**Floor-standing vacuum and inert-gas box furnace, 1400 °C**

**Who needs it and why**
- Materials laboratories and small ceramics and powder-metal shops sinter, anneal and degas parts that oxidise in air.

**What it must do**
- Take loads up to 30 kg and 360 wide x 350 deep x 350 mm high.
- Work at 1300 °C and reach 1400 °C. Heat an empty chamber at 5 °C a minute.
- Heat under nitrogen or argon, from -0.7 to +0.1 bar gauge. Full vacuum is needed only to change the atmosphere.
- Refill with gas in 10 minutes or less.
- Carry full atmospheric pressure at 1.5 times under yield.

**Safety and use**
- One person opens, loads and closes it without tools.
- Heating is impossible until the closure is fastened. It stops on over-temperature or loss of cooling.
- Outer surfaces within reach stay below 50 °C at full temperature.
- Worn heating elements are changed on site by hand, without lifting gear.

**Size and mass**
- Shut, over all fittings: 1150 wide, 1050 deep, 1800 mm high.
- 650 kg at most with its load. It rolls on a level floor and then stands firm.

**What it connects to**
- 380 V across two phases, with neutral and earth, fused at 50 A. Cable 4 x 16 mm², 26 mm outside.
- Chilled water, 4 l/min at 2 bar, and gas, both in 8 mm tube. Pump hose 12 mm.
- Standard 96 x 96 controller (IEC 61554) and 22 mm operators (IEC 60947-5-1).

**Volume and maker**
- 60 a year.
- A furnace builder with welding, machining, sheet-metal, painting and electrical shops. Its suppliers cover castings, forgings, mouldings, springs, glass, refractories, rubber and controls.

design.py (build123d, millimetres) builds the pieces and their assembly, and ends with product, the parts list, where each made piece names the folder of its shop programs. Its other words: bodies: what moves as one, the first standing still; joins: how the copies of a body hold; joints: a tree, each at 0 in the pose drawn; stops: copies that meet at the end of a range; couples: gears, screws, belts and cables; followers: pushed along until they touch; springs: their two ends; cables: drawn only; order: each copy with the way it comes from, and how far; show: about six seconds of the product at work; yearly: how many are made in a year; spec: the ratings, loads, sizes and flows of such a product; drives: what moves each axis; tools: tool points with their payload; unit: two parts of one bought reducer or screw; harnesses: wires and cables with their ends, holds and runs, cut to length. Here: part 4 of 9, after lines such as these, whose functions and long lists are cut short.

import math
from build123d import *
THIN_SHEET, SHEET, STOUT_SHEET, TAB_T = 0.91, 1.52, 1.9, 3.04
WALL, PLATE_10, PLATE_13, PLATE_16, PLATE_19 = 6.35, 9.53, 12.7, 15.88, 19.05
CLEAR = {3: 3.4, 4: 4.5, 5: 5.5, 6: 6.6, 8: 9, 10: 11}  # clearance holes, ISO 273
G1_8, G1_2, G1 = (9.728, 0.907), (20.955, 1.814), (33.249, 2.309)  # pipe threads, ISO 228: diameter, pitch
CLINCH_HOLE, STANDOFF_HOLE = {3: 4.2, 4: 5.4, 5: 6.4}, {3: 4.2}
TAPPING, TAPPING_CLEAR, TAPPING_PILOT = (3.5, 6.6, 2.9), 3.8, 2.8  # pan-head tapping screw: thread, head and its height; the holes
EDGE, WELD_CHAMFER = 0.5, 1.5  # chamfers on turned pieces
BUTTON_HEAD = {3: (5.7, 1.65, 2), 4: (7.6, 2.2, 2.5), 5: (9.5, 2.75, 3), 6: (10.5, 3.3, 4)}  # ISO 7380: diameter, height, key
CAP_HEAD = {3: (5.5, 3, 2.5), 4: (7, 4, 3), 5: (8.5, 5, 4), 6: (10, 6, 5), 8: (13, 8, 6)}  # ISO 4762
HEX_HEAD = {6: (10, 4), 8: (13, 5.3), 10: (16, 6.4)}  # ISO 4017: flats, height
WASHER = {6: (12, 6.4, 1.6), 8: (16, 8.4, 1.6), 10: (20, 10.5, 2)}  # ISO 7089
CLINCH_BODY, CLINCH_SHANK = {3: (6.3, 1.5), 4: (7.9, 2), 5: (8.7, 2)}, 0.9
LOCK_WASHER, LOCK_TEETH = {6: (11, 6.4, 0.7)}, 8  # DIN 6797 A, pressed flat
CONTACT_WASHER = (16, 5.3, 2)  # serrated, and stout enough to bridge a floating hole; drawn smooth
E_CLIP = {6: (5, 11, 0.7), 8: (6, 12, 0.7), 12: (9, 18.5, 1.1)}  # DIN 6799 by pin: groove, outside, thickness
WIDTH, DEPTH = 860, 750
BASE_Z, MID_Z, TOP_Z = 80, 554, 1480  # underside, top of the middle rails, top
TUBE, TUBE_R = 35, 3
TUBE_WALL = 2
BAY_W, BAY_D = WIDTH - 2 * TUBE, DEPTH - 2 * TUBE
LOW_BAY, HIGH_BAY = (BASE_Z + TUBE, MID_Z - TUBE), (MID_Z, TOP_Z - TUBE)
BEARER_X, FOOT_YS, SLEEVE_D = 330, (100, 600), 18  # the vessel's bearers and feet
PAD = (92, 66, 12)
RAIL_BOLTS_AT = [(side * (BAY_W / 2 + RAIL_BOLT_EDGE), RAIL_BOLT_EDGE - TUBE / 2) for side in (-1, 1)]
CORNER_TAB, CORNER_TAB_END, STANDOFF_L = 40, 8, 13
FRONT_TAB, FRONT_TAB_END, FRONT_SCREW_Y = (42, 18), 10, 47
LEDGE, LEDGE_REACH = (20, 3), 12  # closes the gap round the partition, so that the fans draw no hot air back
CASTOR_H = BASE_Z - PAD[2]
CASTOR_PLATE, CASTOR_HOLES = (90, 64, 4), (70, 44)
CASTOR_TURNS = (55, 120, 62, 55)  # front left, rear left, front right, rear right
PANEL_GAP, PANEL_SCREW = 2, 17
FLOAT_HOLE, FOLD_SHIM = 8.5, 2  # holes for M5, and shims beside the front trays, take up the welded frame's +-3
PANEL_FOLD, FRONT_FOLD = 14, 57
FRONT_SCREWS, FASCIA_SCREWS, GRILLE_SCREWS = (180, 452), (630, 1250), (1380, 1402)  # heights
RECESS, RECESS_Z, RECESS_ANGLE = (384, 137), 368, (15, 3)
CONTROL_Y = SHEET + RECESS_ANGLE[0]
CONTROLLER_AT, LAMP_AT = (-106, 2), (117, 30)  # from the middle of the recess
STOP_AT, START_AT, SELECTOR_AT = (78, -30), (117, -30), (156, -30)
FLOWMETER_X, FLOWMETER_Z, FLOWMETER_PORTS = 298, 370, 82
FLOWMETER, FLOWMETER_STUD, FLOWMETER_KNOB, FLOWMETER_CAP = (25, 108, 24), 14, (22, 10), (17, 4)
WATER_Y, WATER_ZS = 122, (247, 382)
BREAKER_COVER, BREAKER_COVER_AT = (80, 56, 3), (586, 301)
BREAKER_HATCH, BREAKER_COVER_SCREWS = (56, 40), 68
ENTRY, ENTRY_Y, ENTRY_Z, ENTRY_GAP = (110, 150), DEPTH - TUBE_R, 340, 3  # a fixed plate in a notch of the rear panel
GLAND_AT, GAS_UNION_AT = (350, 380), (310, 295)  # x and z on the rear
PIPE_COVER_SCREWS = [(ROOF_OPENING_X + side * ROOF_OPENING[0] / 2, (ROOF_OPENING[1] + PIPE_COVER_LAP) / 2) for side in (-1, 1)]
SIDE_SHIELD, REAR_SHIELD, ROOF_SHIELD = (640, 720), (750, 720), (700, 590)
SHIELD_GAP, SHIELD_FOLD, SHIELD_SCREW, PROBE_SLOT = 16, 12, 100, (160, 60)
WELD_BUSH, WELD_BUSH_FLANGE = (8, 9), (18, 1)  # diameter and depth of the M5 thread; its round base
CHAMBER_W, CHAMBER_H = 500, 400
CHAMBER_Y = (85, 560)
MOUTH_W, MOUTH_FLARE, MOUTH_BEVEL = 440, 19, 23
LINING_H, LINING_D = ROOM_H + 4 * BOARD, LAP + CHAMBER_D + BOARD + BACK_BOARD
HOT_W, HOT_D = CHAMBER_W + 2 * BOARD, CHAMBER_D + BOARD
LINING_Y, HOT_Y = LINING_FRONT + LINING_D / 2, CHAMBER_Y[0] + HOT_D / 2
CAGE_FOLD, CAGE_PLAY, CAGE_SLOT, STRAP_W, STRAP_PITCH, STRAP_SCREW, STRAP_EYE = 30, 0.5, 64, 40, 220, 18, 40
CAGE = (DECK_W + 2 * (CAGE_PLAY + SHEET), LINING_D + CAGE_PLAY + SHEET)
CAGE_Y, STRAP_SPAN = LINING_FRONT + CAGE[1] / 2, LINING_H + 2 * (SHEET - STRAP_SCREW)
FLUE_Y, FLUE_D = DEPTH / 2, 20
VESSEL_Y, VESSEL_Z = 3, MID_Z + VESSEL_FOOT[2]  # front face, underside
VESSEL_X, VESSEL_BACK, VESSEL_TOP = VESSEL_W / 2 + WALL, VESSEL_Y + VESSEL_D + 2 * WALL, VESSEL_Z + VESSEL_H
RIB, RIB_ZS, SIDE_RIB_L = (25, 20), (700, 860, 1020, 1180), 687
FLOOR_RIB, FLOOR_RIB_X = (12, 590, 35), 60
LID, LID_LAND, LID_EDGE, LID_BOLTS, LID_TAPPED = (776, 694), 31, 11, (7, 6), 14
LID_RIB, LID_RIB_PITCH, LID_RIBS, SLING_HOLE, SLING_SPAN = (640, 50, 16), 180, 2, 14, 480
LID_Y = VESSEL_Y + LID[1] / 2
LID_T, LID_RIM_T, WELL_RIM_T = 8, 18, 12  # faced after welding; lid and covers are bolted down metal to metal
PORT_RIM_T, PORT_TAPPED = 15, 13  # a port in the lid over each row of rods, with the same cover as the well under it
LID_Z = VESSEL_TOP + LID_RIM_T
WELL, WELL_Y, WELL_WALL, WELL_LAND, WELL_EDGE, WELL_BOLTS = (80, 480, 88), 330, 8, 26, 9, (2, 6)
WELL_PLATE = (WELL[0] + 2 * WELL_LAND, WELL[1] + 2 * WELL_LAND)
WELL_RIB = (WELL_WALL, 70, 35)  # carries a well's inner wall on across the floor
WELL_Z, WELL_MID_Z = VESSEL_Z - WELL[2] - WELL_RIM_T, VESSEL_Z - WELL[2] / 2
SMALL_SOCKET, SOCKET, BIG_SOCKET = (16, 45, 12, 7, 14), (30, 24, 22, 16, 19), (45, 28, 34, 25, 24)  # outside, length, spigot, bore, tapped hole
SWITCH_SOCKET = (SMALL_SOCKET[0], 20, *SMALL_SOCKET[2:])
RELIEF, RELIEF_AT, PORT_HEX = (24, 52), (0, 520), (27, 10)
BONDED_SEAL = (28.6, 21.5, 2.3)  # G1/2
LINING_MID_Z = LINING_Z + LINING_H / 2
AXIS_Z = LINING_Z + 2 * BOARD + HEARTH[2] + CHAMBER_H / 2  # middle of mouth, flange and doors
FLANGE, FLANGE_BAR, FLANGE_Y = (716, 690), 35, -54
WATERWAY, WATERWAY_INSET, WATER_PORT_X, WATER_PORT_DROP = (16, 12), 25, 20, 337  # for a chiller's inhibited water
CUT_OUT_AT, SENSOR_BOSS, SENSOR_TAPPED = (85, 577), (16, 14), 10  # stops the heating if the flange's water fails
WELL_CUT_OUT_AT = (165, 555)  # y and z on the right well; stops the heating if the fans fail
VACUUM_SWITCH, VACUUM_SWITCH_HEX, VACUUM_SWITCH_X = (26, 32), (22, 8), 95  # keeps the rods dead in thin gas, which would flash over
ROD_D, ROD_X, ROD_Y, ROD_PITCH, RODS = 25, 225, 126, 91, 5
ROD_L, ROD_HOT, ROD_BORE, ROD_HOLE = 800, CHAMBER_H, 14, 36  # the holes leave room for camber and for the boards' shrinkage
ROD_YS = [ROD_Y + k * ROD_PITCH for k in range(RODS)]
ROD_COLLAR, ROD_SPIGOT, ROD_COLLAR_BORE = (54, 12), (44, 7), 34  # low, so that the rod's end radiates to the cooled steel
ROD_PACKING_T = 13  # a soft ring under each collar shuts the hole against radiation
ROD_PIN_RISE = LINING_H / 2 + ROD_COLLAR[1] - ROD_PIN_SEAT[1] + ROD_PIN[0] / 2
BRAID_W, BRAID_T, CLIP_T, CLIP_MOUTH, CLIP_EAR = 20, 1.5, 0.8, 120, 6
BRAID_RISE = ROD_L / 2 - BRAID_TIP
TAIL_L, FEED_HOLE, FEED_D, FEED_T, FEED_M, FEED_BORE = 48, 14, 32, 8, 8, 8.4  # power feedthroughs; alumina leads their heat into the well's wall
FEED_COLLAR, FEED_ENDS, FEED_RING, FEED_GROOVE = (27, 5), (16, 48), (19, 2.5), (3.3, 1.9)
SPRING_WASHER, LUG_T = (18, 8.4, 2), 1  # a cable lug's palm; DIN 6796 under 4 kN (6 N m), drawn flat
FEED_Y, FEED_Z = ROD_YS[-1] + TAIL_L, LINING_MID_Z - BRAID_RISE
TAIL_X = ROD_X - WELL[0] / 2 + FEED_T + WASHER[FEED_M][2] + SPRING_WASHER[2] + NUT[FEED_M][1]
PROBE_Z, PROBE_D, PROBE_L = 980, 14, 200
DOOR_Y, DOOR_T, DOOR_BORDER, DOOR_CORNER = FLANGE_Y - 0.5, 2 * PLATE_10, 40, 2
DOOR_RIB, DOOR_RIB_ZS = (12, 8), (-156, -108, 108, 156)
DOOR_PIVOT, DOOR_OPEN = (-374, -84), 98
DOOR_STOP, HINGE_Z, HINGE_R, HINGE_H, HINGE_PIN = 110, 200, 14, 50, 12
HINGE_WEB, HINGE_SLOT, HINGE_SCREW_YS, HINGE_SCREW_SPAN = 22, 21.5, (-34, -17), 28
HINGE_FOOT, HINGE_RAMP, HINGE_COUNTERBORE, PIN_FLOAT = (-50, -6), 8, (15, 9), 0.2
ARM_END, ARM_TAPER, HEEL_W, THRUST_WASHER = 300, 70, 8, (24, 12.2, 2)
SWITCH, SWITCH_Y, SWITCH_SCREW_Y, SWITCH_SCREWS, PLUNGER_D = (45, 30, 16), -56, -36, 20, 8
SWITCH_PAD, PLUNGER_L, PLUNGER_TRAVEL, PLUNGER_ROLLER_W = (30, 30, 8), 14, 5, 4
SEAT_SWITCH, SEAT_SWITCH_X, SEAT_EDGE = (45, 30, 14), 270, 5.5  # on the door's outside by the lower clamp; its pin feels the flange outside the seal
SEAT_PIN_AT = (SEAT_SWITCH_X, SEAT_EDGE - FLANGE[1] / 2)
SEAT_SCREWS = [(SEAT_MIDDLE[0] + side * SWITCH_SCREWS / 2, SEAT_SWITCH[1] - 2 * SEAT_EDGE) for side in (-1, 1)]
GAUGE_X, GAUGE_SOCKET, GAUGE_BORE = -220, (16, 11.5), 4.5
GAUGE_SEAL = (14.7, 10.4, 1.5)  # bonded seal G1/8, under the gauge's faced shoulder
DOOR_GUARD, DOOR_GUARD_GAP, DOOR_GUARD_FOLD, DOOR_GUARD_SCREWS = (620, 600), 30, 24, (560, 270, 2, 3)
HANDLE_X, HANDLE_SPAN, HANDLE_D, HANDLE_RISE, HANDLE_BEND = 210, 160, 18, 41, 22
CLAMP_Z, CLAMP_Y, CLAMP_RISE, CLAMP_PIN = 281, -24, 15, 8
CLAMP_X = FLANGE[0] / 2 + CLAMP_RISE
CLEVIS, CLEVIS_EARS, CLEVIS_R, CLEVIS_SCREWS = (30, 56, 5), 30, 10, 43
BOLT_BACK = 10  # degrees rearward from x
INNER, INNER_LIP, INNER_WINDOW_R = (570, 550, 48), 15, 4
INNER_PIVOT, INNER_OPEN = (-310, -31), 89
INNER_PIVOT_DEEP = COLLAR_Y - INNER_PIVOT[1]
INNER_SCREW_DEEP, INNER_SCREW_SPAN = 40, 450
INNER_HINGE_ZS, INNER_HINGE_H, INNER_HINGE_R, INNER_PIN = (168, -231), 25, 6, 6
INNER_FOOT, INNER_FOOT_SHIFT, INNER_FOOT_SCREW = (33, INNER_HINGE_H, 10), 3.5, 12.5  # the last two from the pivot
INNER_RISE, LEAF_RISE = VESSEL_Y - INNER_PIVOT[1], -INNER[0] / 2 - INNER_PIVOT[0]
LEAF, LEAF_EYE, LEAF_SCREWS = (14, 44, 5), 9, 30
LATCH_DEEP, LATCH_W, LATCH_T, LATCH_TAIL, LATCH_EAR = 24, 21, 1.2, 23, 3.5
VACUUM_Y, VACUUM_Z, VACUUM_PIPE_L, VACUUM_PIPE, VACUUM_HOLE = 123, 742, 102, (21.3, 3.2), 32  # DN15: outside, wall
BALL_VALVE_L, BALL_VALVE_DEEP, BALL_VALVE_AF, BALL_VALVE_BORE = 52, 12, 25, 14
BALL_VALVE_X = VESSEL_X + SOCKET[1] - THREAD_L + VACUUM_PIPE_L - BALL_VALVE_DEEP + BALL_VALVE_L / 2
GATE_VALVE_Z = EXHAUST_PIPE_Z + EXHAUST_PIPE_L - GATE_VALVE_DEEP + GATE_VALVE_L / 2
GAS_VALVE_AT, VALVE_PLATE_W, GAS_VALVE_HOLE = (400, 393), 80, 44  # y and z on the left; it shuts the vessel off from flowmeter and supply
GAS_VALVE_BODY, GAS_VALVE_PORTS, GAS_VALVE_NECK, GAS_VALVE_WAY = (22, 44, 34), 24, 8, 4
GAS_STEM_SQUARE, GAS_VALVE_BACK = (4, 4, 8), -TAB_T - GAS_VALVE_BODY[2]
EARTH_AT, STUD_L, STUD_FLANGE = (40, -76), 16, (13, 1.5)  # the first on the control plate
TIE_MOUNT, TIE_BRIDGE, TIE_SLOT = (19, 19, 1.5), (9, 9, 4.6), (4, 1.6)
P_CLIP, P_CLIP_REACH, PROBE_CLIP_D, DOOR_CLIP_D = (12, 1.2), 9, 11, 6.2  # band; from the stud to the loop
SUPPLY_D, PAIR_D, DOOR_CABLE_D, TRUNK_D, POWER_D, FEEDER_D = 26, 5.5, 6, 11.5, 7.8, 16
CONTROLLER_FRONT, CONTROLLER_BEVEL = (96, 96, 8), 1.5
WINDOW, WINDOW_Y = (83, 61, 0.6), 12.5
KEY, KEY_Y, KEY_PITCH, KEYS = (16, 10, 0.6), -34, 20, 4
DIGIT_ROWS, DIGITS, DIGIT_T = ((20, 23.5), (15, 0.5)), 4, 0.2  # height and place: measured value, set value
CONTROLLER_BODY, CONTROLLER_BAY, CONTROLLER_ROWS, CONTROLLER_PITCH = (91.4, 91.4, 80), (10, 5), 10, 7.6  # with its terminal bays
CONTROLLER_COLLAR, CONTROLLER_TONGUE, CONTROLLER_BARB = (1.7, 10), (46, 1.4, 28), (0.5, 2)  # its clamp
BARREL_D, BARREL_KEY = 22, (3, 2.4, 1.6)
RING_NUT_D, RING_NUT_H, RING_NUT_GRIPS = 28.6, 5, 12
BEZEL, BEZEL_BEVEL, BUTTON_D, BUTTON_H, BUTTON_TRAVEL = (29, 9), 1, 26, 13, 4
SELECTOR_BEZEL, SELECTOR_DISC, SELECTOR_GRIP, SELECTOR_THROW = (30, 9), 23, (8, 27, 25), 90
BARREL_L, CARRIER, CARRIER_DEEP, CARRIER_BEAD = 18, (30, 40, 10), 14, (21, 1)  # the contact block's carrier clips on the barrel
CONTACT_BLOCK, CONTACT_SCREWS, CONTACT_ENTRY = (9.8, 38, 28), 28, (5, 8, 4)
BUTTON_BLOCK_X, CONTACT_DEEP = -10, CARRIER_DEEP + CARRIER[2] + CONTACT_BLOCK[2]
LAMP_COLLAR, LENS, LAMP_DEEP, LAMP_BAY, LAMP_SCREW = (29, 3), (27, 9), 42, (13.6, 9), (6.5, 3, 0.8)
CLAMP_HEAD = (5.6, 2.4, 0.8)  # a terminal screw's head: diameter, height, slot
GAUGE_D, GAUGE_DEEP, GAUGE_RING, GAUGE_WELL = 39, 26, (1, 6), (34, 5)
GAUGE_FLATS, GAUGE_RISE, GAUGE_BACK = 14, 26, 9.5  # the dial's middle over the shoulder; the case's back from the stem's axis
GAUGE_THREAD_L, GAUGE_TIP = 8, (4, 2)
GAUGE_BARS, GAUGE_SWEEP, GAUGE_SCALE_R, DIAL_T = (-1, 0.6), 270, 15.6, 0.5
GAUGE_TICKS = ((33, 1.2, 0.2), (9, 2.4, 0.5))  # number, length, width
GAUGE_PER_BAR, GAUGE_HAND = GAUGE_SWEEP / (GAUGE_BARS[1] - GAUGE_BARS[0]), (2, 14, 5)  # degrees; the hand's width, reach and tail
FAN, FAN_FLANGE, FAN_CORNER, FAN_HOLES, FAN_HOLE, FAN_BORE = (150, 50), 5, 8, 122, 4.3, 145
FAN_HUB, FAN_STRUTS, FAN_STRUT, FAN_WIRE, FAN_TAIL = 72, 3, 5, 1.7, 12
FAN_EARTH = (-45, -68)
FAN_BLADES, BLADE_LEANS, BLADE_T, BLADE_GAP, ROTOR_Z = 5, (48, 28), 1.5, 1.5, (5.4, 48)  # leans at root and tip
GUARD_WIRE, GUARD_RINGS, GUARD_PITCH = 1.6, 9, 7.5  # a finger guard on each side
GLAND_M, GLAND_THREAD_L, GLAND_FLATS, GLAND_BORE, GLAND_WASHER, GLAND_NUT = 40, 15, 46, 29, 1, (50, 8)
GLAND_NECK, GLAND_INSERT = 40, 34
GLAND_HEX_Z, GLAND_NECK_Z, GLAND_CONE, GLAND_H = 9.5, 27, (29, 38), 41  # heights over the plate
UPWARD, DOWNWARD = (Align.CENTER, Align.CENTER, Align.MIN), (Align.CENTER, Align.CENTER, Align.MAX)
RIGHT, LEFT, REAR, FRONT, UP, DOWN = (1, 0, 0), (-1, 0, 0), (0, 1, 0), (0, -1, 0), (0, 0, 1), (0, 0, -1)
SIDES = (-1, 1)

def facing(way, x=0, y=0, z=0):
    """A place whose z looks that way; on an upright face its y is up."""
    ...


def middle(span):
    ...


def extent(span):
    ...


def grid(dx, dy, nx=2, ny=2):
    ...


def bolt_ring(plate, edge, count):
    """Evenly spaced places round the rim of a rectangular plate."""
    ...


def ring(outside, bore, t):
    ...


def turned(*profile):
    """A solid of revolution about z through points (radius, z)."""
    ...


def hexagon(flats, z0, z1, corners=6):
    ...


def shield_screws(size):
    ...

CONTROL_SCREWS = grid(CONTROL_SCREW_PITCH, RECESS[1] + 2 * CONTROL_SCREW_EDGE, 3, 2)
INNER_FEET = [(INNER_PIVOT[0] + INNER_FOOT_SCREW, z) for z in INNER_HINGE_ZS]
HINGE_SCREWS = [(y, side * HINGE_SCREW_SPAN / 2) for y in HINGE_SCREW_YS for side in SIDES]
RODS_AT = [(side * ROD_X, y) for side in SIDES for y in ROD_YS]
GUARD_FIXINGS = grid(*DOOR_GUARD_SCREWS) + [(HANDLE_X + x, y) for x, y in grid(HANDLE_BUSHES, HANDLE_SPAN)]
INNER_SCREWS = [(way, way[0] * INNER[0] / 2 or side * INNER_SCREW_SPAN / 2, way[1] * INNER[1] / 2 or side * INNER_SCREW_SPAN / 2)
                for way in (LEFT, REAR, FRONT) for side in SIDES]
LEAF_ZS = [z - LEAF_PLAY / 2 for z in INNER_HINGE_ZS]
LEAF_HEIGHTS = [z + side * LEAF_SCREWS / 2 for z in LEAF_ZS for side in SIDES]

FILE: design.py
def make_tie_mount():
    with BuildPart() as mount:
        Box(*TIE_MOUNT, align=UPWARD)
        Box(*TIE_BRIDGE, align=UPWARD)
        with Locations((0, 0, TIE_MOUNT[2])):
            with PolarLocations(0, 2, angular_range=180):
                Box(TIE_BRIDGE[0], *TIE_SLOT, align=UPWARD, mode=Mode.SUBTRACT)
    return mount.part


def p_clip(d):  # its loop lies along y
    wide, t = P_CLIP
    with BuildPart() as clip:
        with BuildSketch(Plane.XZ):
            with Locations((-wide / 2, 0)):
                Rectangle(wide / 2 + P_CLIP_REACH + d / 2, t, align=Align.MIN)
            with Locations((P_CLIP_REACH + d / 2, t + d / 2)):
                Circle(d / 2 + t)
                Circle(d / 2, mode=Mode.SUBTRACT)
        extrude(amount=wide / 2, both=True)
        Hole(CLEAR[6] / 2)
    return clip.part


# ---------------------------------------------------------------- standard parts


def button_screw(d, length):  # ISO 7380
    head, tall, key = BUTTON_HEAD[d]
    with BuildPart() as screw:
        with BuildSketch(Plane.XZ):
            with BuildLine():
                Polyline((0.65 * key, tall), (0, tall), (0, -length), (d / 2, -length), (d / 2, 0), (head / 2, 0), (head / 2, 0.15 * tall))
                RadiusArc((head / 2, 0.15 * tall), (0.65 * key, tall), -0.6 * head)
            make_face()
        revolve(axis=Axis.Z)
        with BuildSketch(Plane.XY.offset(tall)):
            RegularPolygon(key / 2, 6, major_radius=False)
        extrude(amount=-0.6 * tall, mode=Mode.SUBTRACT)
    return screw.part


def cap_screw(d, length):  # ISO 4762
    head, tall, key = CAP_HEAD[d]
    with BuildPart() as screw:
        Cylinder(d / 2, length, align=DOWNWARD)
        Cylinder(head / 2, tall, align=UPWARD)
        with BuildSketch(Plane.XY.offset(tall)):
            RegularPolygon(key / 2, 6, major_radius=False)
        extrude(amount=-0.6 * tall, mode=Mode.SUBTRACT)
    return screw.part


def hex_bolt(d, length):  # ISO 4017
    with BuildPart() as bolt:
        Cylinder(d / 2, length, align=DOWNWARD)
        with BuildSketch():
            RegularPolygon(HEX_HEAD[d][0] / 2, 6, major_radius=False)
        extrude(amount=HEX_HEAD[d][1])
    return bolt.part


def countersunk_screw(d, length):  # ISO 10642
    with BuildPart() as screw:
        add(turned((0, 0), (0, -length), (d / 2, -length), (d / 2, -0.62 * d), (1.12 * d, 0)))
        with BuildSketch():
            RegularPolygon(BUTTON_HEAD[d][2] / 2, 6, major_radius=False)
        extrude(amount=-0.4 * d, mode=Mode.SUBTRACT)
    return screw.part


def tapping_screw(length):  # ISO 7049
    d, head, tall = TAPPING
    with BuildPart() as screw:
        add(turned((0, -length), (d / 2, 0.8 * d - length), (d / 2, 0), (head / 2, 0), (head / 2, 0.6 * tall), (head / 3, tall), (0, tall)))
        with Locations((0, 0, tall)):
            with PolarLocations(0, 2, angular_range=180):
                Box(d, 0.8, tall, mode=Mode.SUBTRACT)  # cross recess
    return screw.part


def clinch_nut(d):
    (body, tall), shank = CLINCH_BODY[d], CLINCH_HOLE[d] / 2
    return turned((d / 2, -CLINCH_SHANK), (shank, -CLINCH_SHANK), (shank, 0), (body / 2, 0), (body / 2, tall), (d / 2, tall))


def clinch_standoff(d, length):
    return ring(STANDOFF_HOLE[d], d, length)


def make_earth_stud():
    with BuildPart() as stud:
        Cylinder(6 / 2, STUD_L, align=UPWARD)
    return stud.part


def make_weld_stud():  # its flange, left bare, is the seat of a lug or clip
    with BuildPart() as stud:
        Cylinder(STUD_FLANGE[0] / 2, STUD_FLANGE[1], align=DOWNWARD)
        Cylinder(6 / 2, STUD_L, align=UPWARD)
        chamfer(stud.edges().group_by(Axis.Z)[-1], EDGE)
    return stud.part


def weld_bush(length):
    with BuildPart() as bush:
        Cylinder(WELD_BUSH_FLANGE[0] / 2, WELD_BUSH_FLANGE[1], align=UPWARD)
        Cylinder(WELD_BUSH[0] / 2, length, align=UPWARD)
        with Locations((0, 0, length)):
            Hole(5 / 2, WELD_BUSH[1])  # M5
    return bush.part


def lock_washer(d):
    outside, bore, t = LOCK_WASHER[d]
    with BuildPart() as washer:
        add(ring(outside, bore, t))
        with PolarLocations(outside / 2, LOCK_TEETH):
            Box((outside - bore) / 2, 2 * t, t, align=UPWARD, mode=Mode.SUBTRACT)
    return washer.part


def e_clip(pin):  # DIN 6799
    groove, outside, t = E_CLIP[pin]
    with BuildPart() as clip:
        add(ring(outside, groove, t))
        Box(outside, 0.85 * groove, t, align=(Align.MIN, Align.CENTER, Align.MIN), mode=Mode.SUBTRACT)
    return clip.part

# ---------------------------------------------------------------- bought instruments and fans


def clamp_head(size=CLAMP_HEAD):
    """The slotted head of a terminal screw, below z = 0."""
    d, tall, slot = size
    with BuildPart() as head:
        Cylinder(d / 2, tall, align=DOWNWARD)
        with Locations((0, 0, -tall)):
            Box(d, slot, 0.4 * tall, align=UPWARD, mode=Mode.SUBTRACT)
    return head.part


CONTROLLER_BAYS = [(side * (CONTROLLER_BODY[0] - CONTROLLER_BAY[0]) / 2, y, CONTROLLER_BAY[1] - CONTROLLER_BODY[2])
                   for side in SIDES for _, y in grid(0, CONTROLLER_PITCH, 1, CONTROLLER_ROWS)]
CONTROLLER_BARBS = [(0, side * CONTROLLER_BODY[1] / 2, -STOUT_SHEET - CONTROLLER_TONGUE[2]) for side in SIDES]


def make_controller_case():
    with BuildPart() as case:
        Box(*CONTROLLER_FRONT, align=UPWARD)
        chamfer(case.edges().group_by(Axis.Z)[-1], CONTROLLER_BEVEL)
        with Locations((0, WINDOW_Y, CONTROLLER_FRONT[2])):
            Box(*WINDOW, align=DOWNWARD, mode=Mode.SUBTRACT)
        with Locations((0, KEY_Y, CONTROLLER_FRONT[2])):
            with GridLocations(KEY_PITCH, 0, KEYS, 1):
                Box(*KEY, align=UPWARD)
        Box(*CONTROLLER_BODY, align=DOWNWARD)
        with Locations(*CONTROLLER_BAYS):
            Box(CONTROLLER_BAY[0], CONTROLLER_PITCH - 1, CONTROLLER_BAY[1], align=DOWNWARD, mode=Mode.SUBTRACT)
        with Locations(*CONTROLLER_BARBS):
            Box(CONTROLLER_TONGUE[0] + 1, 2 * CONTROLLER_BARB[0] + 0.2, CONTROLLER_BARB[1], align=UPWARD, mode=Mode.SUBTRACT)
    return case.part


def make_controller_clamp():
    (w, h, deep), (wall, tall), (wide, thick, long) = CONTROLLER_BODY, CONTROLLER_COLLAR, CONTROLLER_TONGUE
    with BuildPart() as clamp:
        with Locations((0, 0, -STOUT_SHEET)):
            Box(w + 2 * wall, h + 2 * wall, tall, align=DOWNWARD)
            Box(wide, h + 2 * thick, long, align=DOWNWARD)
            Box(w + 0.2, h + 0.2, deep, align=DOWNWARD, mode=Mode.SUBTRACT)
        with Locations(*CONTROLLER_BARBS):
            Box(wide, 2 * CONTROLLER_BARB[0], CONTROLLER_BARB[1], align=UPWARD)
    return clamp.part


def make_controller_digits():
    with BuildPart() as digits:
        with BuildSketch(Plane.XY.offset(CONTROLLER_FRONT[2] - WINDOW[2])):
            for tall, y in DIGIT_ROWS:
                bar, wide, step = 0.13 * tall, 0.55 * tall, 0.75 * tall
                with Locations(*[(x, y) for x, _ in grid(step, 0, DIGITS, 1)]):
                    with GridLocations(0, (tall - bar) / 2, 1, 3):
                        Rectangle(wide - 2 * bar - 0.2, bar)
                    with GridLocations(wide - bar, tall / 2, 2, 2):
                        Rectangle(bar, tall / 2 - 0.3)
        extrude(amount=DIGIT_T)
    return digits.part


def make_controller_terminals():
    with BuildPart() as terminals:
        with Locations(*CONTROLLER_BAYS):
            Box(CONTROLLER_BAY[0] - 2, CONTROLLER_PITCH - 1.2, LUG_T, align=DOWNWARD)
            with Locations((0, 0, -LUG_T)):
                add(clamp_head())
    return terminals.part


def operator_head(bezel, pocket):
    """Bezel and keyed M22 barrel, with a pocket for what moves and a groove for the carrier's bead."""
    with BuildPart() as head:
        Cylinder(bezel[0] / 2, bezel[1], align=UPWARD)
        chamfer(head.edges().group_by(Axis.Z)[-1], BEZEL_BEVEL)
        Cylinder(BARREL_D / 2, BARREL_L, align=DOWNWARD)
        with Locations((0, BARREL_D / 2)):
            Box(*BARREL_KEY, align=DOWNWARD)
        with Locations((0, 0, 1)):
            Cylinder(pocket / 2 + 0.15, bezel[1], align=UPWARD, mode=Mode.SUBTRACT)
        with Locations((0, 0, -middle((CARRIER_DEEP, BARREL_L)))):
            add(ring(BARREL_D, *CARRIER_BEAD), mode=Mode.SUBTRACT)
    return head.part


def contact_block(x):
    """The carrier with one contact block at x, which has a screw clamp above and below."""
    with BuildPart() as contacts:
        with BuildSketch(Plane.XY.offset(-CARRIER_DEEP)):
            RectangleRounded(*CARRIER[:2], 2)
        extrude(amount=-CARRIER[2])
        Cylinder(BARREL_D / 2 + 0.05, BARREL_L, align=DOWNWARD, mode=Mode.SUBTRACT)
        with Locations((0, 0, -middle((CARRIER_DEEP, BARREL_L)))):
            add(ring(BARREL_D + 1, CARRIER_BEAD[0] + 0.1, CARRIER_BEAD[1]))
        with Locations((x, 0, -CONTACT_DEEP)):
            Box(*CONTACT_BLOCK, align=UPWARD)
            with Locations(*[(0, side * CONTACT_SCREWS / 2, CLAMP_HEAD[1] + 1) for side in SIDES]):
                Cylinder(CLAMP_HEAD[0] / 2 + 0.5, CLAMP_HEAD[1] + 1, align=DOWNWARD, mode=Mode.SUBTRACT)
                add(clamp_head())
            with Locations(*[(0, side * CONTACT_BLOCK[1] / 2, CONTACT_ENTRY[2]) for side in SIDES]):
                Box(*CONTACT_ENTRY, align=UPWARD, mode=Mode.SUBTRACT)
    return contacts.part


def make_ring_nut():
    with BuildPart() as ring_nut:
        with BuildSketch(Plane.XY.offset(-STOUT_SHEET)):
            Circle(RING_NUT_D / 2)
            Circle(BARREL_D / 2, mode=Mode.SUBTRACT)
            with PolarLocations(RING_NUT_D / 2, RING_NUT_GRIPS):
                Circle(1, mode=Mode.SUBTRACT)
        extrude(amount=-RING_NUT_H)
    return ring_nut.part


def make_button():
    with BuildPart() as button:
        with Locations((0, 0, BUTTON_H)):
            Cylinder(BUTTON_D / 2, BUTTON_H - 1 - BUTTON_TRAVEL, align=DOWNWARD)
        fillet(button.edges().group_by(Axis.Z)[-1], 2)
    return button.part


def make_selector_handle():
    (wide, long, tall), face = SELECTOR_GRIP, SELECTOR_BEZEL[1] + EDGE
    with BuildPart() as handle:
        with Locations((0, 0, face)):
            Cylinder(SELECTOR_DISC / 2, face - 1, align=DOWNWARD)
        with BuildSketch(Plane.XY.offset(face)):
            RectangleRounded(wide, long, wide / 2 - EDGE, rotation=SELECTOR_THROW / 2)
        extrude(amount=tall - face, taper=3)
        fillet(handle.edges().group_by(Axis.Z)[-1], 0.8)
        with Locations(Rot(0, 0, SELECTOR_THROW / 2) * Pos(0, long / 4, tall)):
            Box(wide / 5, long / 3, 1, mode=Mode.SUBTRACT)  # pointer
    return handle.part


def make_lamp_body():
    with BuildPart() as body:
        Cylinder(LAMP_COLLAR[0] / 2, LAMP_COLLAR[1], align=UPWARD)
        Cylinder(BARREL_D / 2, LAMP_DEEP, align=DOWNWARD)
        with Locations(*[(side * (BARREL_D / 2 + 1), 0, -LAMP_DEEP) for side in SIDES]):
            Box(BARREL_D, *LAMP_BAY, align=UPWARD, mode=Mode.SUBTRACT)  # a bay for each terminal
    return body.part


def make_lamp_lens():
    with BuildPart() as lens:
        with Locations((0, 0, LAMP_COLLAR[1])):
            Cylinder(LENS[0] / 2, LENS[1], align=UPWARD)
        fillet(lens.edges().group_by(Axis.Z)[-1], 0.4 * LENS[1])
    return lens.part


def make_lamp_terminals():
    with BuildPart() as terminals:
        with Locations(*[(x, 0, LAMP_BAY[1] - LAMP_DEEP - LUG_T) for x, _ in grid(BARREL_D / 2 + 1, 0, 2, 1)]):
            Box(LAMP_SCREW[0], LAMP_BAY[0] - 1.5, LUG_T, align=UPWARD)
            add(clamp_head(LAMP_SCREW))
    return terminals.part


GAUGE_FACE = Plane(facing(FRONT, 0, GAUGE_BACK - GAUGE_DEEP, GAUGE_RISE))


def make_gauge_stem():  # G1/8
    with BuildPart() as stem:
        Cylinder(G1_8[0] / 2, GAUGE_THREAD_L, align=DOWNWARD)
        chamfer(stem.edges().group_by(Axis.Z)[0], EDGE)
        Cylinder(GAUGE_TIP[0] / 2, GAUGE_THREAD_L + GAUGE_TIP[1], align=DOWNWARD)
        Hole(GAUGE_TIP[0] / 4)
        Box(GAUGE_FLATS, GAUGE_FLATS, GAUGE_RISE, align=UPWARD)
        with Locations(GAUGE_FACE):
            Cylinder(GAUGE_D / 2 - GAUGE_RING[0], GAUGE_DEEP, align=DOWNWARD, mode=Mode.SUBTRACT)
    return stem.part


def make_gauge_case():
    with BuildPart(GAUGE_FACE) as case:
        Cylinder(GAUGE_D / 2 - GAUGE_RING[0], GAUGE_DEEP, align=DOWNWARD)
        Cylinder(GAUGE_D / 2, GAUGE_RING[1], align=DOWNWARD)
        fillet(case.edges().group_by(Axis.Y)[-1], 2)
        fillet(case.edges().group_by(Axis.Y)[0], 0.9)
        Hole(GAUGE_WELL[0] / 2, GAUGE_WELL[1])
    return case.part


def make_gauge_dial():
    with BuildPart() as dial:
        with BuildSketch(GAUGE_FACE.offset(-GAUGE_WELL[1])):
            Circle(GAUGE_WELL[0] / 2 - 0.1)
            for count, long, wide in GAUGE_TICKS:
                with PolarLocations(GAUGE_SCALE_R - long / 2, count, 90 - GAUGE_SWEEP / 2, GAUGE_SWEEP, endpoint=True):
                    Rectangle(long, wide, mode=Mode.SUBTRACT)
        extrude(amount=DIAL_T)
    return dial.part


def make_gauge_pointer():  # it stands at atmospheric pressure
    wide, reach, tail = GAUGE_HAND
    with BuildPart() as pointer:
        with BuildSketch(GAUGE_FACE.offset(DIAL_T + 0.2 - GAUGE_WELL[1])):
            Circle(wide)
            with Locations(Rot(0, 0, GAUGE_SWEEP / 2 + GAUGE_BARS[0] * GAUGE_PER_BAR)):
                Polygon((-wide / 2, -tail), (wide / 2, -tail), (wide / 10, reach), (-wide / 10, reach), align=None)
        extrude(amount=DIAL_T)
    return pointer.part


def make_fan_frame():
    side, deep = FAN
    with BuildPart() as frame:
        with BuildSketch(Plane.XY, Plane.XY.offset(deep - FAN_FLANGE)):
            RectangleRounded(side, side, FAN_CORNER)
        extrude(amount=FAN_FLANGE)
        Cylinder(side / 2 - 0.2, deep, align=UPWARD)
        Hole(FAN_BORE / 2)
        with GridLocations(FAN_HOLES, FAN_HOLES, 2, 2):
            Hole(FAN_HOLE / 2)
        with Locations((*FAN_EARTH, deep)):
            Hole(4 / 2, FAN_FLANGE)  # M4, for the earth wire
        Cylinder(FAN_HUB / 2, FAN_STRUT, align=UPWARD)  # the motor's base
        with PolarLocations(0, FAN_STRUTS, -90):
            Box(FAN_BORE / 2 + 1, FAN_STRUT, FAN_STRUT, align=(Align.MIN, Align.CENTER, Align.MIN))
        with Locations((0, 1 - FAN_HUB / 2)):
            Box(2 * FAN_WIRE + 0.1, side, FAN_WIRE, align=(Align.CENTER, Align.MAX, Align.MIN), mode=Mode.SUBTRACT)  # the leads' channel
    return frame.part


def make_fan_rotor():
    tall, tip = extent(ROTOR_Z), FAN_BORE / 2 - BLADE_GAP
    with BuildPart() as blade:
        for r, lean in zip((FAN_HUB / 2 - 0.6, tip + 2), map(math.radians, BLADE_LEANS)):
            half = 0.45 * tall / math.sin(lean)
            with BuildSketch(Plane((r, 0, middle(ROTOR_Z)), (0, math.cos(lean), math.sin(lean)), RIGHT)):
                with BuildLine():
                    ThreePointArc((-half, 0), (0, half / 7 + BLADE_T), (half, 0))
                    ThreePointArc((half, 0), (0, half / 7), (-half, 0))
                make_face()
        loft()
        with Locations((0, 0, middle(ROTOR_Z))):
            Cylinder(tip, tall, mode=Mode.INTERSECT)
    with BuildPart() as rotor:
        with Locations((0, 0, middle(ROTOR_Z))):
            Cylinder(FAN_HUB / 2, tall)
        fillet(rotor.edges().group_by(Axis.Z)[-1], 2.5)
        with PolarLocations(0, FAN_BLADES):
            add(blade.part)
    return rotor.part


def make_fan_leads():  # they go on in the control loom
    with BuildPart() as leads:
        with Locations(*[facing(REAR, side * FAN_WIRE / 2, -FAN[0] / 2 - FAN_TAIL, FAN_WIRE / 2) for side in SIDES]):
            Cylinder(FAN_WIRE / 2 - 0.02, FAN_TAIL + (FAN[0] - FAN_HUB) / 2 + 1, align=UPWARD)
    return leads.part


def make_fan_guard():
    with BuildPart() as guard:
        with BuildSketch():
            for k in range(GUARD_RINGS):
                Circle(FAN_BORE / 2 - k * GUARD_PITCH)
                Circle(FAN_BORE / 2 - k * GUARD_PITCH - GUARD_WIRE, mode=Mode.SUBTRACT)
            with PolarLocations(0, 2, 45, 180):
                Rectangle(math.sqrt(2) * FAN_HOLES, 2 * GUARD_WIRE)
            with GridLocations(FAN_HOLES, FAN_HOLES, 2, 2):
                Circle(CLEAR[4] / 2 + GUARD_WIRE)
                Circle(CLEAR[4] / 2, mode=Mode.SUBTRACT)
        extrude(amount=GUARD_WIRE)
    return guard.part


def make_gland_body():
    with BuildPart() as body:
        Cylinder(GLAND_M / 2, GLAND_THREAD_L, align=DOWNWARD)
        chamfer(body.edges().group_by(Axis.Z)[0], EDGE)
        Cylinder(GLAND_NECK / 2, GLAND_NECK_Z, align=UPWARD)
        add(hexagon(GLAND_FLATS, GLAND_WASHER, GLAND_HEX_Z))
        Hole(GLAND_BORE / 2)
        with Locations((0, 0, GLAND_NECK_Z)):
            Hole(GLAND_INSERT / 2, GLAND_NECK_Z - GLAND_HEX_Z)
    return body.part


def make_gland_seal():  # the insert that grips the cable, and the washer under the hexagon
    bore, outside = SUPPLY_D / 2 + 0.05, GLAND_INSERT / 2 - 0.05
    with BuildPart() as seal:
        add(turned((bore, GLAND_HEX_Z), (outside, GLAND_HEX_Z), (outside, GLAND_CONE[0]), (GLAND_BORE / 2 - 0.1, GLAND_CONE[1]), (bore, GLAND_CONE[1])))
        add(ring(GLAND_FLATS, GLAND_M + 0.2, GLAND_WASHER))
    return seal.part


def make_gland_dome_nut():  # its cone squeezes the insert
    low, mouth, r = GLAND_HEX_Z + 1, GLAND_BORE / 2, GLAND_FLATS / 2 - 0.7
    with BuildPart() as dome:
        add(hexagon(GLAND_FLATS, low, GLAND_NECK_Z))
        Hole(GLAND_NECK / 2)
        with BuildSketch(Plane.XZ):
            with BuildLine():
                Polyline((mouth + EDGE, GLAND_H), (mouth, GLAND_H), (mouth, GLAND_CONE[1]), (GLAND_INSERT / 2, GLAND_CONE[0]),
                         (GLAND_NECK / 2, GLAND_NECK_Z + EDGE), (GLAND_NECK / 2, low), (r, low), (r, GLAND_CONE[0]))
                TangentArc((r, GLAND_CONE[0]), (mouth + EDGE, GLAND_H), tangent=(0, 1))
            make_face()
        revolve(axis=Axis.Z)
    return dome.part


# ---------------------------------------------------------------- places

OVER = Rot(0, 180, 0)
CENTRE = Pos(0, DEPTH / 2)


def sideways(side, x, y, z):
    """On the left (-1) or right (1), looking outward."""
    return facing((side, 0, 0), side * x, y, z)


def on(places, points, z=0):
    return [place * Pos(x, y, z) for place in places for x, y in points]


def lifted(places, z):
    return on(places, [(0, 0)], z)


def behind(places, z):
    return [place * OVER for place in lifted(places, -z)]


# Frame and castors
RAIL_ZS = (BASE_Z + TUBE / 2, MID_Z - TUBE / 2)
POSTS = [place * Rot(0, 90, 0) for place in on([CENTRE], grid(WIDTH - TUBE, DEPTH - TUBE), middle((BASE_Z, HIGH_BAY[1])))]
CROSS_RAILS = [CENTRE * Pos(0, side * (DEPTH - TUBE) / 2, z) for z in RAIL_ZS for side in SIDES]
SIDE_RAILS = [CENTRE * Pos(side * (WIDTH - TUBE) / 2, 0, z) * Rot(0, 0, 90) for z in RAIL_ZS for side in SIDES]
TOP_FRONT_RAIL, TOP_REAR_RAIL = [CENTRE * Rot(0, 0, a) * Pos(0, (TUBE - DEPTH) / 2, TOP_Z - TUBE / 2) for a in (0, 180)]
POST_PLUGS = [TOP_REAR_RAIL * Pos(side * (WIDTH - TUBE) / 2, 0, -TUBE / 2) * Rot(0, 0, a) for side, a in ((1, 0), (-1, 90))]
RAIL_BOLTS = on([TOP_REAR_RAIL], RAIL_BOLTS_AT, TUBE_WALL - TUBE / 2)
TOP_SIDE_RAILS = [CENTRE * Rot(0, 0, side * 90) * Pos(0, (TUBE - WIDTH) / 2, TOP_Z - TUBE / 2) for side in SIDES]
BEARERS = [CENTRE * Pos(side * BEARER_X, 0, RAIL_ZS[1]) * Rot(0, 0, 90) for side in SIDES]
LEDGES = CENTRE * Pos(0, 0, LOW_BAY[1] - LEDGE[1])
SIDE_LEDGES = [LEDGES * Pos(side * ((BAY_W + LEDGE[0]) / 2 - LEDGE_REACH), 0) * Rot(0, 0, 90) for side in SIDES]
CROSS_LEDGES = [LEDGES * Pos(0, side * ((BAY_D + LEDGE[0]) / 2 - LEDGE_REACH)) for side in SIDES]
CASTORS = on([CENTRE], grid(WIDTH - PAD[0], DEPTH - PAD[1]))
SWIVELS = [place * Rot(0, 0, a) for place, a in zip(CASTORS, CASTOR_TURNS)]
CASTOR_SCREWS = behind(on(CASTORS, grid(*CASTOR_HOLES), CASTOR_H), CASTOR_PLATE[2])

# Panels: lower and upper left, right and rear, then the roof
BAYS = [(sideways(side, WIDTH / 2, DEPTH / 2, middle(bay)), BAY_D, extent(bay)) for side in SIDES for bay in (LOW_BAY, HIGH_BAY)]
BAYS += [(facing(REAR, 0, DEPTH, middle(bay)), BAY_W, extent(bay)) for bay in (LOW_BAY, HIGH_BAY)] + [(CENTRE * Pos(0, 0, TOP_Z), BAY_W, BAY_D)]
BAY_CORNERS = [place * Pos(x * w / 2, y * h / 2) * Rot(0, 0, 90 * k) for place, w, h in BAYS for k, (x, y) in enumerate(((-1, -1), (1, -1), (1, 1), (-1, 1)))]
CORNER_TABS = lifted(BAY_CORNERS, -SHEET - STANDOFF_L - TAB_T)
PANEL_WASHERS = on(BAY_CORNERS, [(PANEL_SCREW, PANEL_SCREW)])  # their teeth lock the screws and earth each panel through its paint
PANEL_SCREWS = lifted(PANEL_WASHERS, CONTACT_WASHER[2])
PANEL_STANDOFFS = lifted(PANEL_WASHERS, -SHEET - STANDOFF_L)
FRONT_FIXINGS = [(side, z) for z in FRONT_SCREWS + FASCIA_SCREWS + GRILLE_SCREWS for side in SIDES]
FRONT_TABS = [facing(RIGHT, side * (BAY_W - SHEET) / 2, FRONT_SCREW_Y, z) for side, z in FRONT_FIXINGS]
FOLD_WASHERS = [sideways(side, BAY_W / 2, FRONT_SCREW_Y, z) for side, z in FRONT_FIXINGS]
FOLD_SCREWS = lifted(FOLD_WASHERS, CONTACT_WASHER[2])
FOLD_SHIMS, FOLD_NUTS = behind(FOLD_WASHERS, SHEET), behind(FOLD_WASHERS, 2 * SHEET + FOLD_SHIM)
HATCH = facing(RIGHT, WIDTH / 2, *BREAKER_COVER_AT)
HATCH_SCREWS = on([HATCH], grid(BREAKER_COVER_SCREWS, 0, 2, 1), BREAKER_COVER[2])
HATCH_NUTS = behind(HATCH_SCREWS, BREAKER_COVER[2] + SHEET)
SHIELDS = behind([BAYS[k][0] for k in (1, 3, 5, 6)], SHEET + SHIELD_GAP + THIN_SHEET)
SHIELD_SCREWS = [screw for place, size in zip(SHIELDS, (SIDE_SHIELD, SIDE_SHIELD, REAR_SHIELD, ROOF_SHIELD)) for screw in on([place], shield_screws(size))]
SHIELD_BUSHES = lifted(SHIELD_SCREWS, -THIN_SHEET - SHIELD_GAP)
PIPE_COVERS = [Pos(0, FLUE_Y, TOP_Z + SHEET / 2) * Rot(a, 0, 0) for a in (0, 180)]
ROOF_SCREWS = [Pos(x, FLUE_Y + side * y, TOP_Z + SHEET) for x, y in PIPE_COVER_SCREWS for side in SIDES]
ROOF_NUTS = behind(ROOF_SCREWS, 2 * SHEET)

# Controls and services
CONTROLS = facing(FRONT, 0, CONTROL_Y, RECESS_Z)
RECESS_RAILS = [CONTROLS * Rot(0, 0, a) * Pos(0, RECESS[1] / 2) for a in (0, 180)]
RECESS_STILES = [CONTROLS * Rot(0, 0, side * 90) * Pos(0, RECESS[0] / 2) for side in SIDES]
PLATE_SCREWS = behind(on([CONTROLS], CONTROL_SCREWS), STOUT_SHEET)
CONTROLLER, LAMP, STOP, START, SELECTOR = on([CONTROLS], (CONTROLLER_AT, LAMP_AT, STOP_AT, START_AT, SELECTOR_AT))
METER = facing(FRONT, FLOWMETER_X, 0, FLOWMETER_Z)
NEEDLE = METER * Pos(0, -FLOWMETER_PORTS / 2, FLOWMETER[2])
METER_NUTS = behind(on([METER], grid(0, FLOWMETER_PORTS, 1, 2)), SHEET)
UNIONS = [facing(RIGHT, WIDTH / 2, WATER_Y, z) for z in WATER_ZS] + [facing(REAR, GAS_UNION_AT[0], ENTRY_Y, GAS_UNION_AT[1])]
UNION_NUTS = behind(UNIONS[:2], SHEET) + behind(UNIONS[2:], TAB_T)
GLAND = facing(REAR, GLAND_AT[0], ENTRY_Y, GLAND_AT[1])
GAS_VALVE = sideways(-1, WIDTH / 2 - PANEL_FOLD - 1, *GAS_VALVE_AT)
GAS_VALVE_OUT, GAS_VALVE_IN = on([GAS_VALVE], grid(0, GAS_VALVE_PORTS, 1, 2), GAS_VALVE_BACK)

# Vessel
FACE = facing(FRONT, 0, VESSEL_Y, AXIS_Z)
SIDE_RIBS = [sideways(side, VESSEL_X, VESSEL_BACK + RIB[0] - SIDE_RIB_L / 2, z) for z in RIB_ZS for side in SIDES]
REAR_RIBS = [facing(REAR, 0, VESSEL_BACK, z) for z in RIB_ZS]
FLOOR_RIBS = [facing(DOWN, side * FLOOR_RIB_X, VESSEL_BACK - WALL - FLOOR_RIB[1] / 2, VESSEL_Z) for side in SIDES]
VESSEL_FEET = [Pos(side * BEARER_X, y, MID_Z) for side in SIDES for y in FOOT_YS]
FOOT_WASHERS = behind(VESSEL_FEET, TUBE)
FOOT_BOLTS = lifted(FOOT_WASHERS, WASHER[10][2])
LID_TOP = Pos(0, LID_Y, LID_Z + LID_T)
LID_RIB_PLACES = [LID_TOP * facing(RIGHT, x, 0, LID_RIB[1] / 2) for x, _ in grid(LID_RIB_PITCH, 0, LID_RIBS, 1)]
LID_SCREWS = on([LID_TOP], bolt_ring(LID, LID_EDGE, LID_BOLTS))
WELLS = [facing(DOWN, side * ROD_X, WELL_Y, WELL_Z) for side in SIDES]
WELL_SIDES, WELL_FEED_SIDES = ([facing(RIGHT, side * (ROD_X + way * (WELL[0] + WELL_WALL) / 2) - WELL_WALL / 2, WELL_Y, WELL_MID_Z) for side in SIDES]
                               for way in (1, -1))
WELL_ENDS = [facing((0, end, 0), side * ROD_X, WELL_Y + end * WELL[1] / 2, WELL_MID_Z) for side in SIDES for end in SIDES]
WELL_RIBS = [facing(DOWN, x, WELL_Y + y, VESSEL_Z) for x, y in grid(2 * ROD_X - WELL[0] - WELL_WALL, WELL[1] + 2 * WELL_WALL + WELL_RIB[1])]
ROD_PORTS = [Pos(side * ROD_X, WELL_Y, LID_Z + LID_T + PORT_RIM_T) for side in SIDES]
WELL_SCREWS = on(WELLS + ROD_PORTS, bolt_ring(WELL_PLATE, WELL_EDGE, WELL_BOLTS), WALL)
SMALL_SOCKETS = [facing(REAR, side * WATER_PORT_X, VESSEL_Y + WALL, AXIS_Z - WATER_PORT_DROP) for side in SIDES] + [facing(DOWN, 0, FLUE_Y, VESSEL_Z)]
HOSE_FITTINGS = lifted(SMALL_SOCKETS, SMALL_SOCKET[1])
CUT_OUT_SEAT = facing(REAR, CUT_OUT_AT[0], VESSEL_Y + WALL + SENSOR_BOSS[1], CUT_OUT_AT[1])
WELL_CUT_OUT_SEAT = facing(LEFT, ROD_X - WELL[0] / 2 - WELL_WALL - SENSOR_BOSS[1], *WELL_CUT_OUT_AT)
VACUUM_SWITCH_SEAT = facing(DOWN, VACUUM_SWITCH_X, ROD_Y, VESSEL_Z - SWITCH_SOCKET[1])
SOCKETS = [facing(RIGHT, VESSEL_X, VACUUM_Y, VACUUM_Z), facing(REAR, 0, VESSEL_BACK, PROBE_Z), Pos(*RELIEF_AT, LID_Z + LID_T)]
VACUUM_PORT, *PORT_WASHERS = lifted(SOCKETS, SOCKET[1])
PROBE_PORT, RELIEF_PORT = lifted(PORT_WASHERS, BONDED_SEAL[2])
BALL_VALVE, GATE_VALVE = Pos(BALL_VALVE_X, VACUUM_Y, VACUUM_Z), Pos(0, FLUE_Y, GATE_VALVE_Z)
PUMP_PORT = BALL_VALVE * facing(RIGHT, BALL_VALVE_L / 2)

# Lining and heaters: below, then above
MOUTH = facing(FRONT, 0, CHAMBER_Y[0], AXIS_Z)
MOUTH_RAILS = [MOUTH * Rot(0, 0, a) * Pos(0, CHAMBER_H / 2) for a in (180, 0)]
MOUTH_JAMBS = [MOUTH * Rot(0, 0, -side * 90) * Pos(0, MOUTH_W / 2) for side in SIDES]
DECKS = [Pos(0, 0, LINING_MID_Z) * OVER, Pos(0, 0, LINING_MID_Z)]
BACKUP_SIDES = [sideways(side, HOT_W / 2, LINING_Y, LINING_MID_Z) for side in SIDES]
CHAMBER_SIDES = [sideways(side, CHAMBER_W / 2, HOT_Y, LINING_MID_Z) for side in SIDES]
HEARTH_TOP = Pos(0, middle(CHAMBER_Y), AXIS_Z - CHAMBER_H / 2)
STRAPS = [sideways(side, CAGE[0] / 2, CAGE_Y + y, LINING_MID_Z) for side in SIDES for _, y in grid(0, STRAP_PITCH, 1, 3)]
STRAP_SCREWS = on(STRAPS, grid(0, STRAP_SPAN, 1, 2), SHEET)
COLLARS = on(DECKS, RODS_AT, LINING_H / 2)
ROD_PACKINGS = lifted(COLLARS, -ROD_SPIGOT[1] - ROD_PACKING_T)
HEATERS, COLD_ENDS = on(DECKS[1:], RODS_AT), on(DECKS, RODS_AT, ROD_HOT / 2)
ROD_PINS = [place * facing(RIGHT, z=ROD_PIN_RISE) for place in HEATERS]
BRAIDS = [Pos(side * ROD_X, y + ROD_PITCH / 2, LINING_MID_Z + SIDES[k % 2] * BRAID_RISE) * Rot(0, 0, 90) for side in SIDES for k, y in enumerate(ROD_YS[:-1])]
CROSS_BRAID = Pos(0, ROD_Y, LINING_MID_Z + BRAID_RISE)
FEED_BRAIDS = [Pos(-ROD_X, ROD_YS[-1], FEED_Z) * OVER, Pos(ROD_X, ROD_YS[-1], FEED_Z)]
CLIPS = [place * Rot(0, 0, a) * Pos(-ROD_PITCH / 2, 0) for place in BRAIDS for a in (0, 180)]
CLIPS += [CROSS_BRAID * Rot(0, 0, a) * Pos(-ROD_X, 0) for a in (0, 180)] + [place * Rot(0, 0, 90) for place in FEED_BRAIDS]
FEEDS_IN = [sideways(side, ROD_X - WELL[0] / 2, FEED_Y, FEED_Z) for side in SIDES]
FEEDS_OUT = behind(FEEDS_IN, WELL_WALL)
FEED_RINGS = lifted(FEEDS_OUT, FEED_GROOVE[1] / 2) + lifted(FEEDS_OUT, FEED_T - FEED_GROOVE[1] / 2)
FEED_LUGS = lifted(FEEDS_OUT, FEED_T + FEED_COLLAR[1])
STUD_WASHERS = lifted(FEEDS_IN, FEED_T) + lifted(FEEDS_IN, TAIL_X + BRAID_T + WELL[0] / 2 - ROD_X) + lifted(FEED_LUGS, LUG_T)
SPRING_WASHERS = lifted(STUD_WASHERS, WASHER[FEED_M][2])  # they keep bushes, braids and lugs tight as the stud warms
STUD_NUTS = lifted(SPRING_WASHERS[:2], SPRING_WASHER[2])
STUD_NUTS += [place * Rot(0, 0, 30) for place in lifted(SPRING_WASHERS[2:], SPRING_WASHER[2])]

# Outer door and clamps
DOOR_AXIS = Pos(*DOOR_PIVOT, AXIS_Z)
DOOR_SWUNG = DOOR_AXIS * Rot(0, 0, -DOOR_OPEN)
DOOR = DOOR_SWUNG * facing(FRONT, -DOOR_PIVOT[0], DOOR_Y - DOOR_PIVOT[1])
DOOR_RIBS = on([DOOR], [(0, z) for z in DOOR_RIB_ZS], PLATE_10 - DOOR_RIB[1])
KEEPERS = on([DOOR], [(FLANGE[0] / 2, side * CLAMP_Z) for side in SIDES])
ARMS = [DOOR_SWUNG * Pos(0, 0, side * HINGE_Z - HINGE_SLOT / 2 + THRUST_WASHER[2]) for side in SIDES]
GAUGE_SEAT = DOOR_SWUNG * Pos(GAUGE_X - DOOR_PIVOT[0], DOOR_Y - GAUGE_SOCKET[0] / 2 - DOOR_PIVOT[1], FLANGE[1] / 2)
GAUGE_PORT = GAUGE_SEAT * Pos(0, 0, GAUGE_SOCKET[1])

GAUGE = GAUGE_PORT * Pos(0, 0, GAUGE_SEAL[2])
DOOR_FRONT = DOOR * Pos(0, 0, DOOR_T + DOOR_GUARD_GAP + SHEET)
GUARD_SCREWS = on([DOOR_FRONT], GUARD_FIXINGS)
DOOR_BUSHES = lifted(GUARD_SCREWS, -SHEET - DOOR_GUARD_GAP)
HANDLE = DOOR_FRONT * Pos(HANDLE_X, 0)
HANDLE_SCREWS = behind(on([HANDLE], grid(0, HANDLE_SPAN, 1, 2)), SHEET)
HINGES = [DOOR_AXIS * Pos(0, 0, side * HINGE_Z) for side in SIDES]
DOOR_CLIPS = lifted(HINGES, -HINGE_H / 2 - PIN_FLOAT - E_CLIP[HINGE_PIN][2])
BRACKET_SCREWS = [hinge * facing(LEFT, HINGE_COUNTERBORE[1] - HINGE_R, y - DOOR_PIVOT[1], z) for hinge in HINGES for y, z in HINGE_SCREWS]
SWITCH_SEAT = facing(LEFT, -FLANGE[0] / 2, SWITCH_SCREW_Y, AXIS_Z)
DOOR_SWITCH = facing(FRONT, DOOR_PIVOT[0], SWITCH_Y, AXIS_Z)
DOOR_SWITCH_SCREWS = on([SWITCH_SEAT], grid(0, SWITCH_SCREWS, 1, 2), SWITCH_PAD[2] + SWITCH[2])
SEAT = DOOR * Pos(*SEAT_PIN_AT, DOOR_T)
SEAT_FIXINGS = on([SEAT], SEAT_SCREWS, SEAT_SWITCH[2])
CLAMPS = [Pos(CLAMP_X, CLAMP_Y, AXIS_Z + side * CLAMP_Z) for side in SIDES]
CLAMP_CLIPS = behind(CLAMPS, CLEVIS_EARS / 2 + PIN_FLOAT)
EYE_BOLTS = [clamp * Rot(0, 0, BOLT_BACK) * facing(RIGHT) for clamp in CLAMPS]
CLEVISES = [clamp * facing(RIGHT, -CLAMP_RISE) for clamp in CLAMPS]
CLAMP_SCREWS = on(CLEVISES, grid(0, CLEVIS_SCREWS, 1, 2), CLEVIS[2])

# Inner door and latch
INNER_AXIS = Pos(*INNER_PIVOT, AXIS_Z)
INNER_SWUNG = INNER_AXIS * Rot(0, 0, -INNER_OPEN)
INNER_DOOR = INNER_SWUNG * facing(REAR, -INNER_PIVOT[0], INNER_PIVOT_DEEP)
TRAY_SCREWS = [INNER_DOOR * facing(way, x, y, -INNER_SCREW_DEEP) for way, x, y in INNER_SCREWS]
INNER_HINGES = [INNER_AXIS * Pos(0, 0, z) for z in INNER_HINGE_ZS]
INNER_CLIPS = [place * Rot(0, 0, 90) for place in behind(INNER_HINGES, INNER_HINGE_H / 2 + PIN_FLOAT)]
INNER_HINGE_SCREWS = on([FACE], INNER_FEET, INNER_FOOT[2])
LEAVES = [INNER_SWUNG * facing(LEFT, LEAF_RISE, 0, z) for z in LEAF_ZS]
LEAF_FIXINGS = [INNER_DOOR * facing(RIGHT, INNER[0] / 2 + LEAF[2], z, -INNER_PIVOT_DEEP) for z in LEAF_HEIGHTS]
LATCH = INNER_SWUNG * facing(RIGHT, INNER[0] / 2 - INNER_PIVOT[0], INNER_PIVOT_DEEP - LATCH_DEEP)
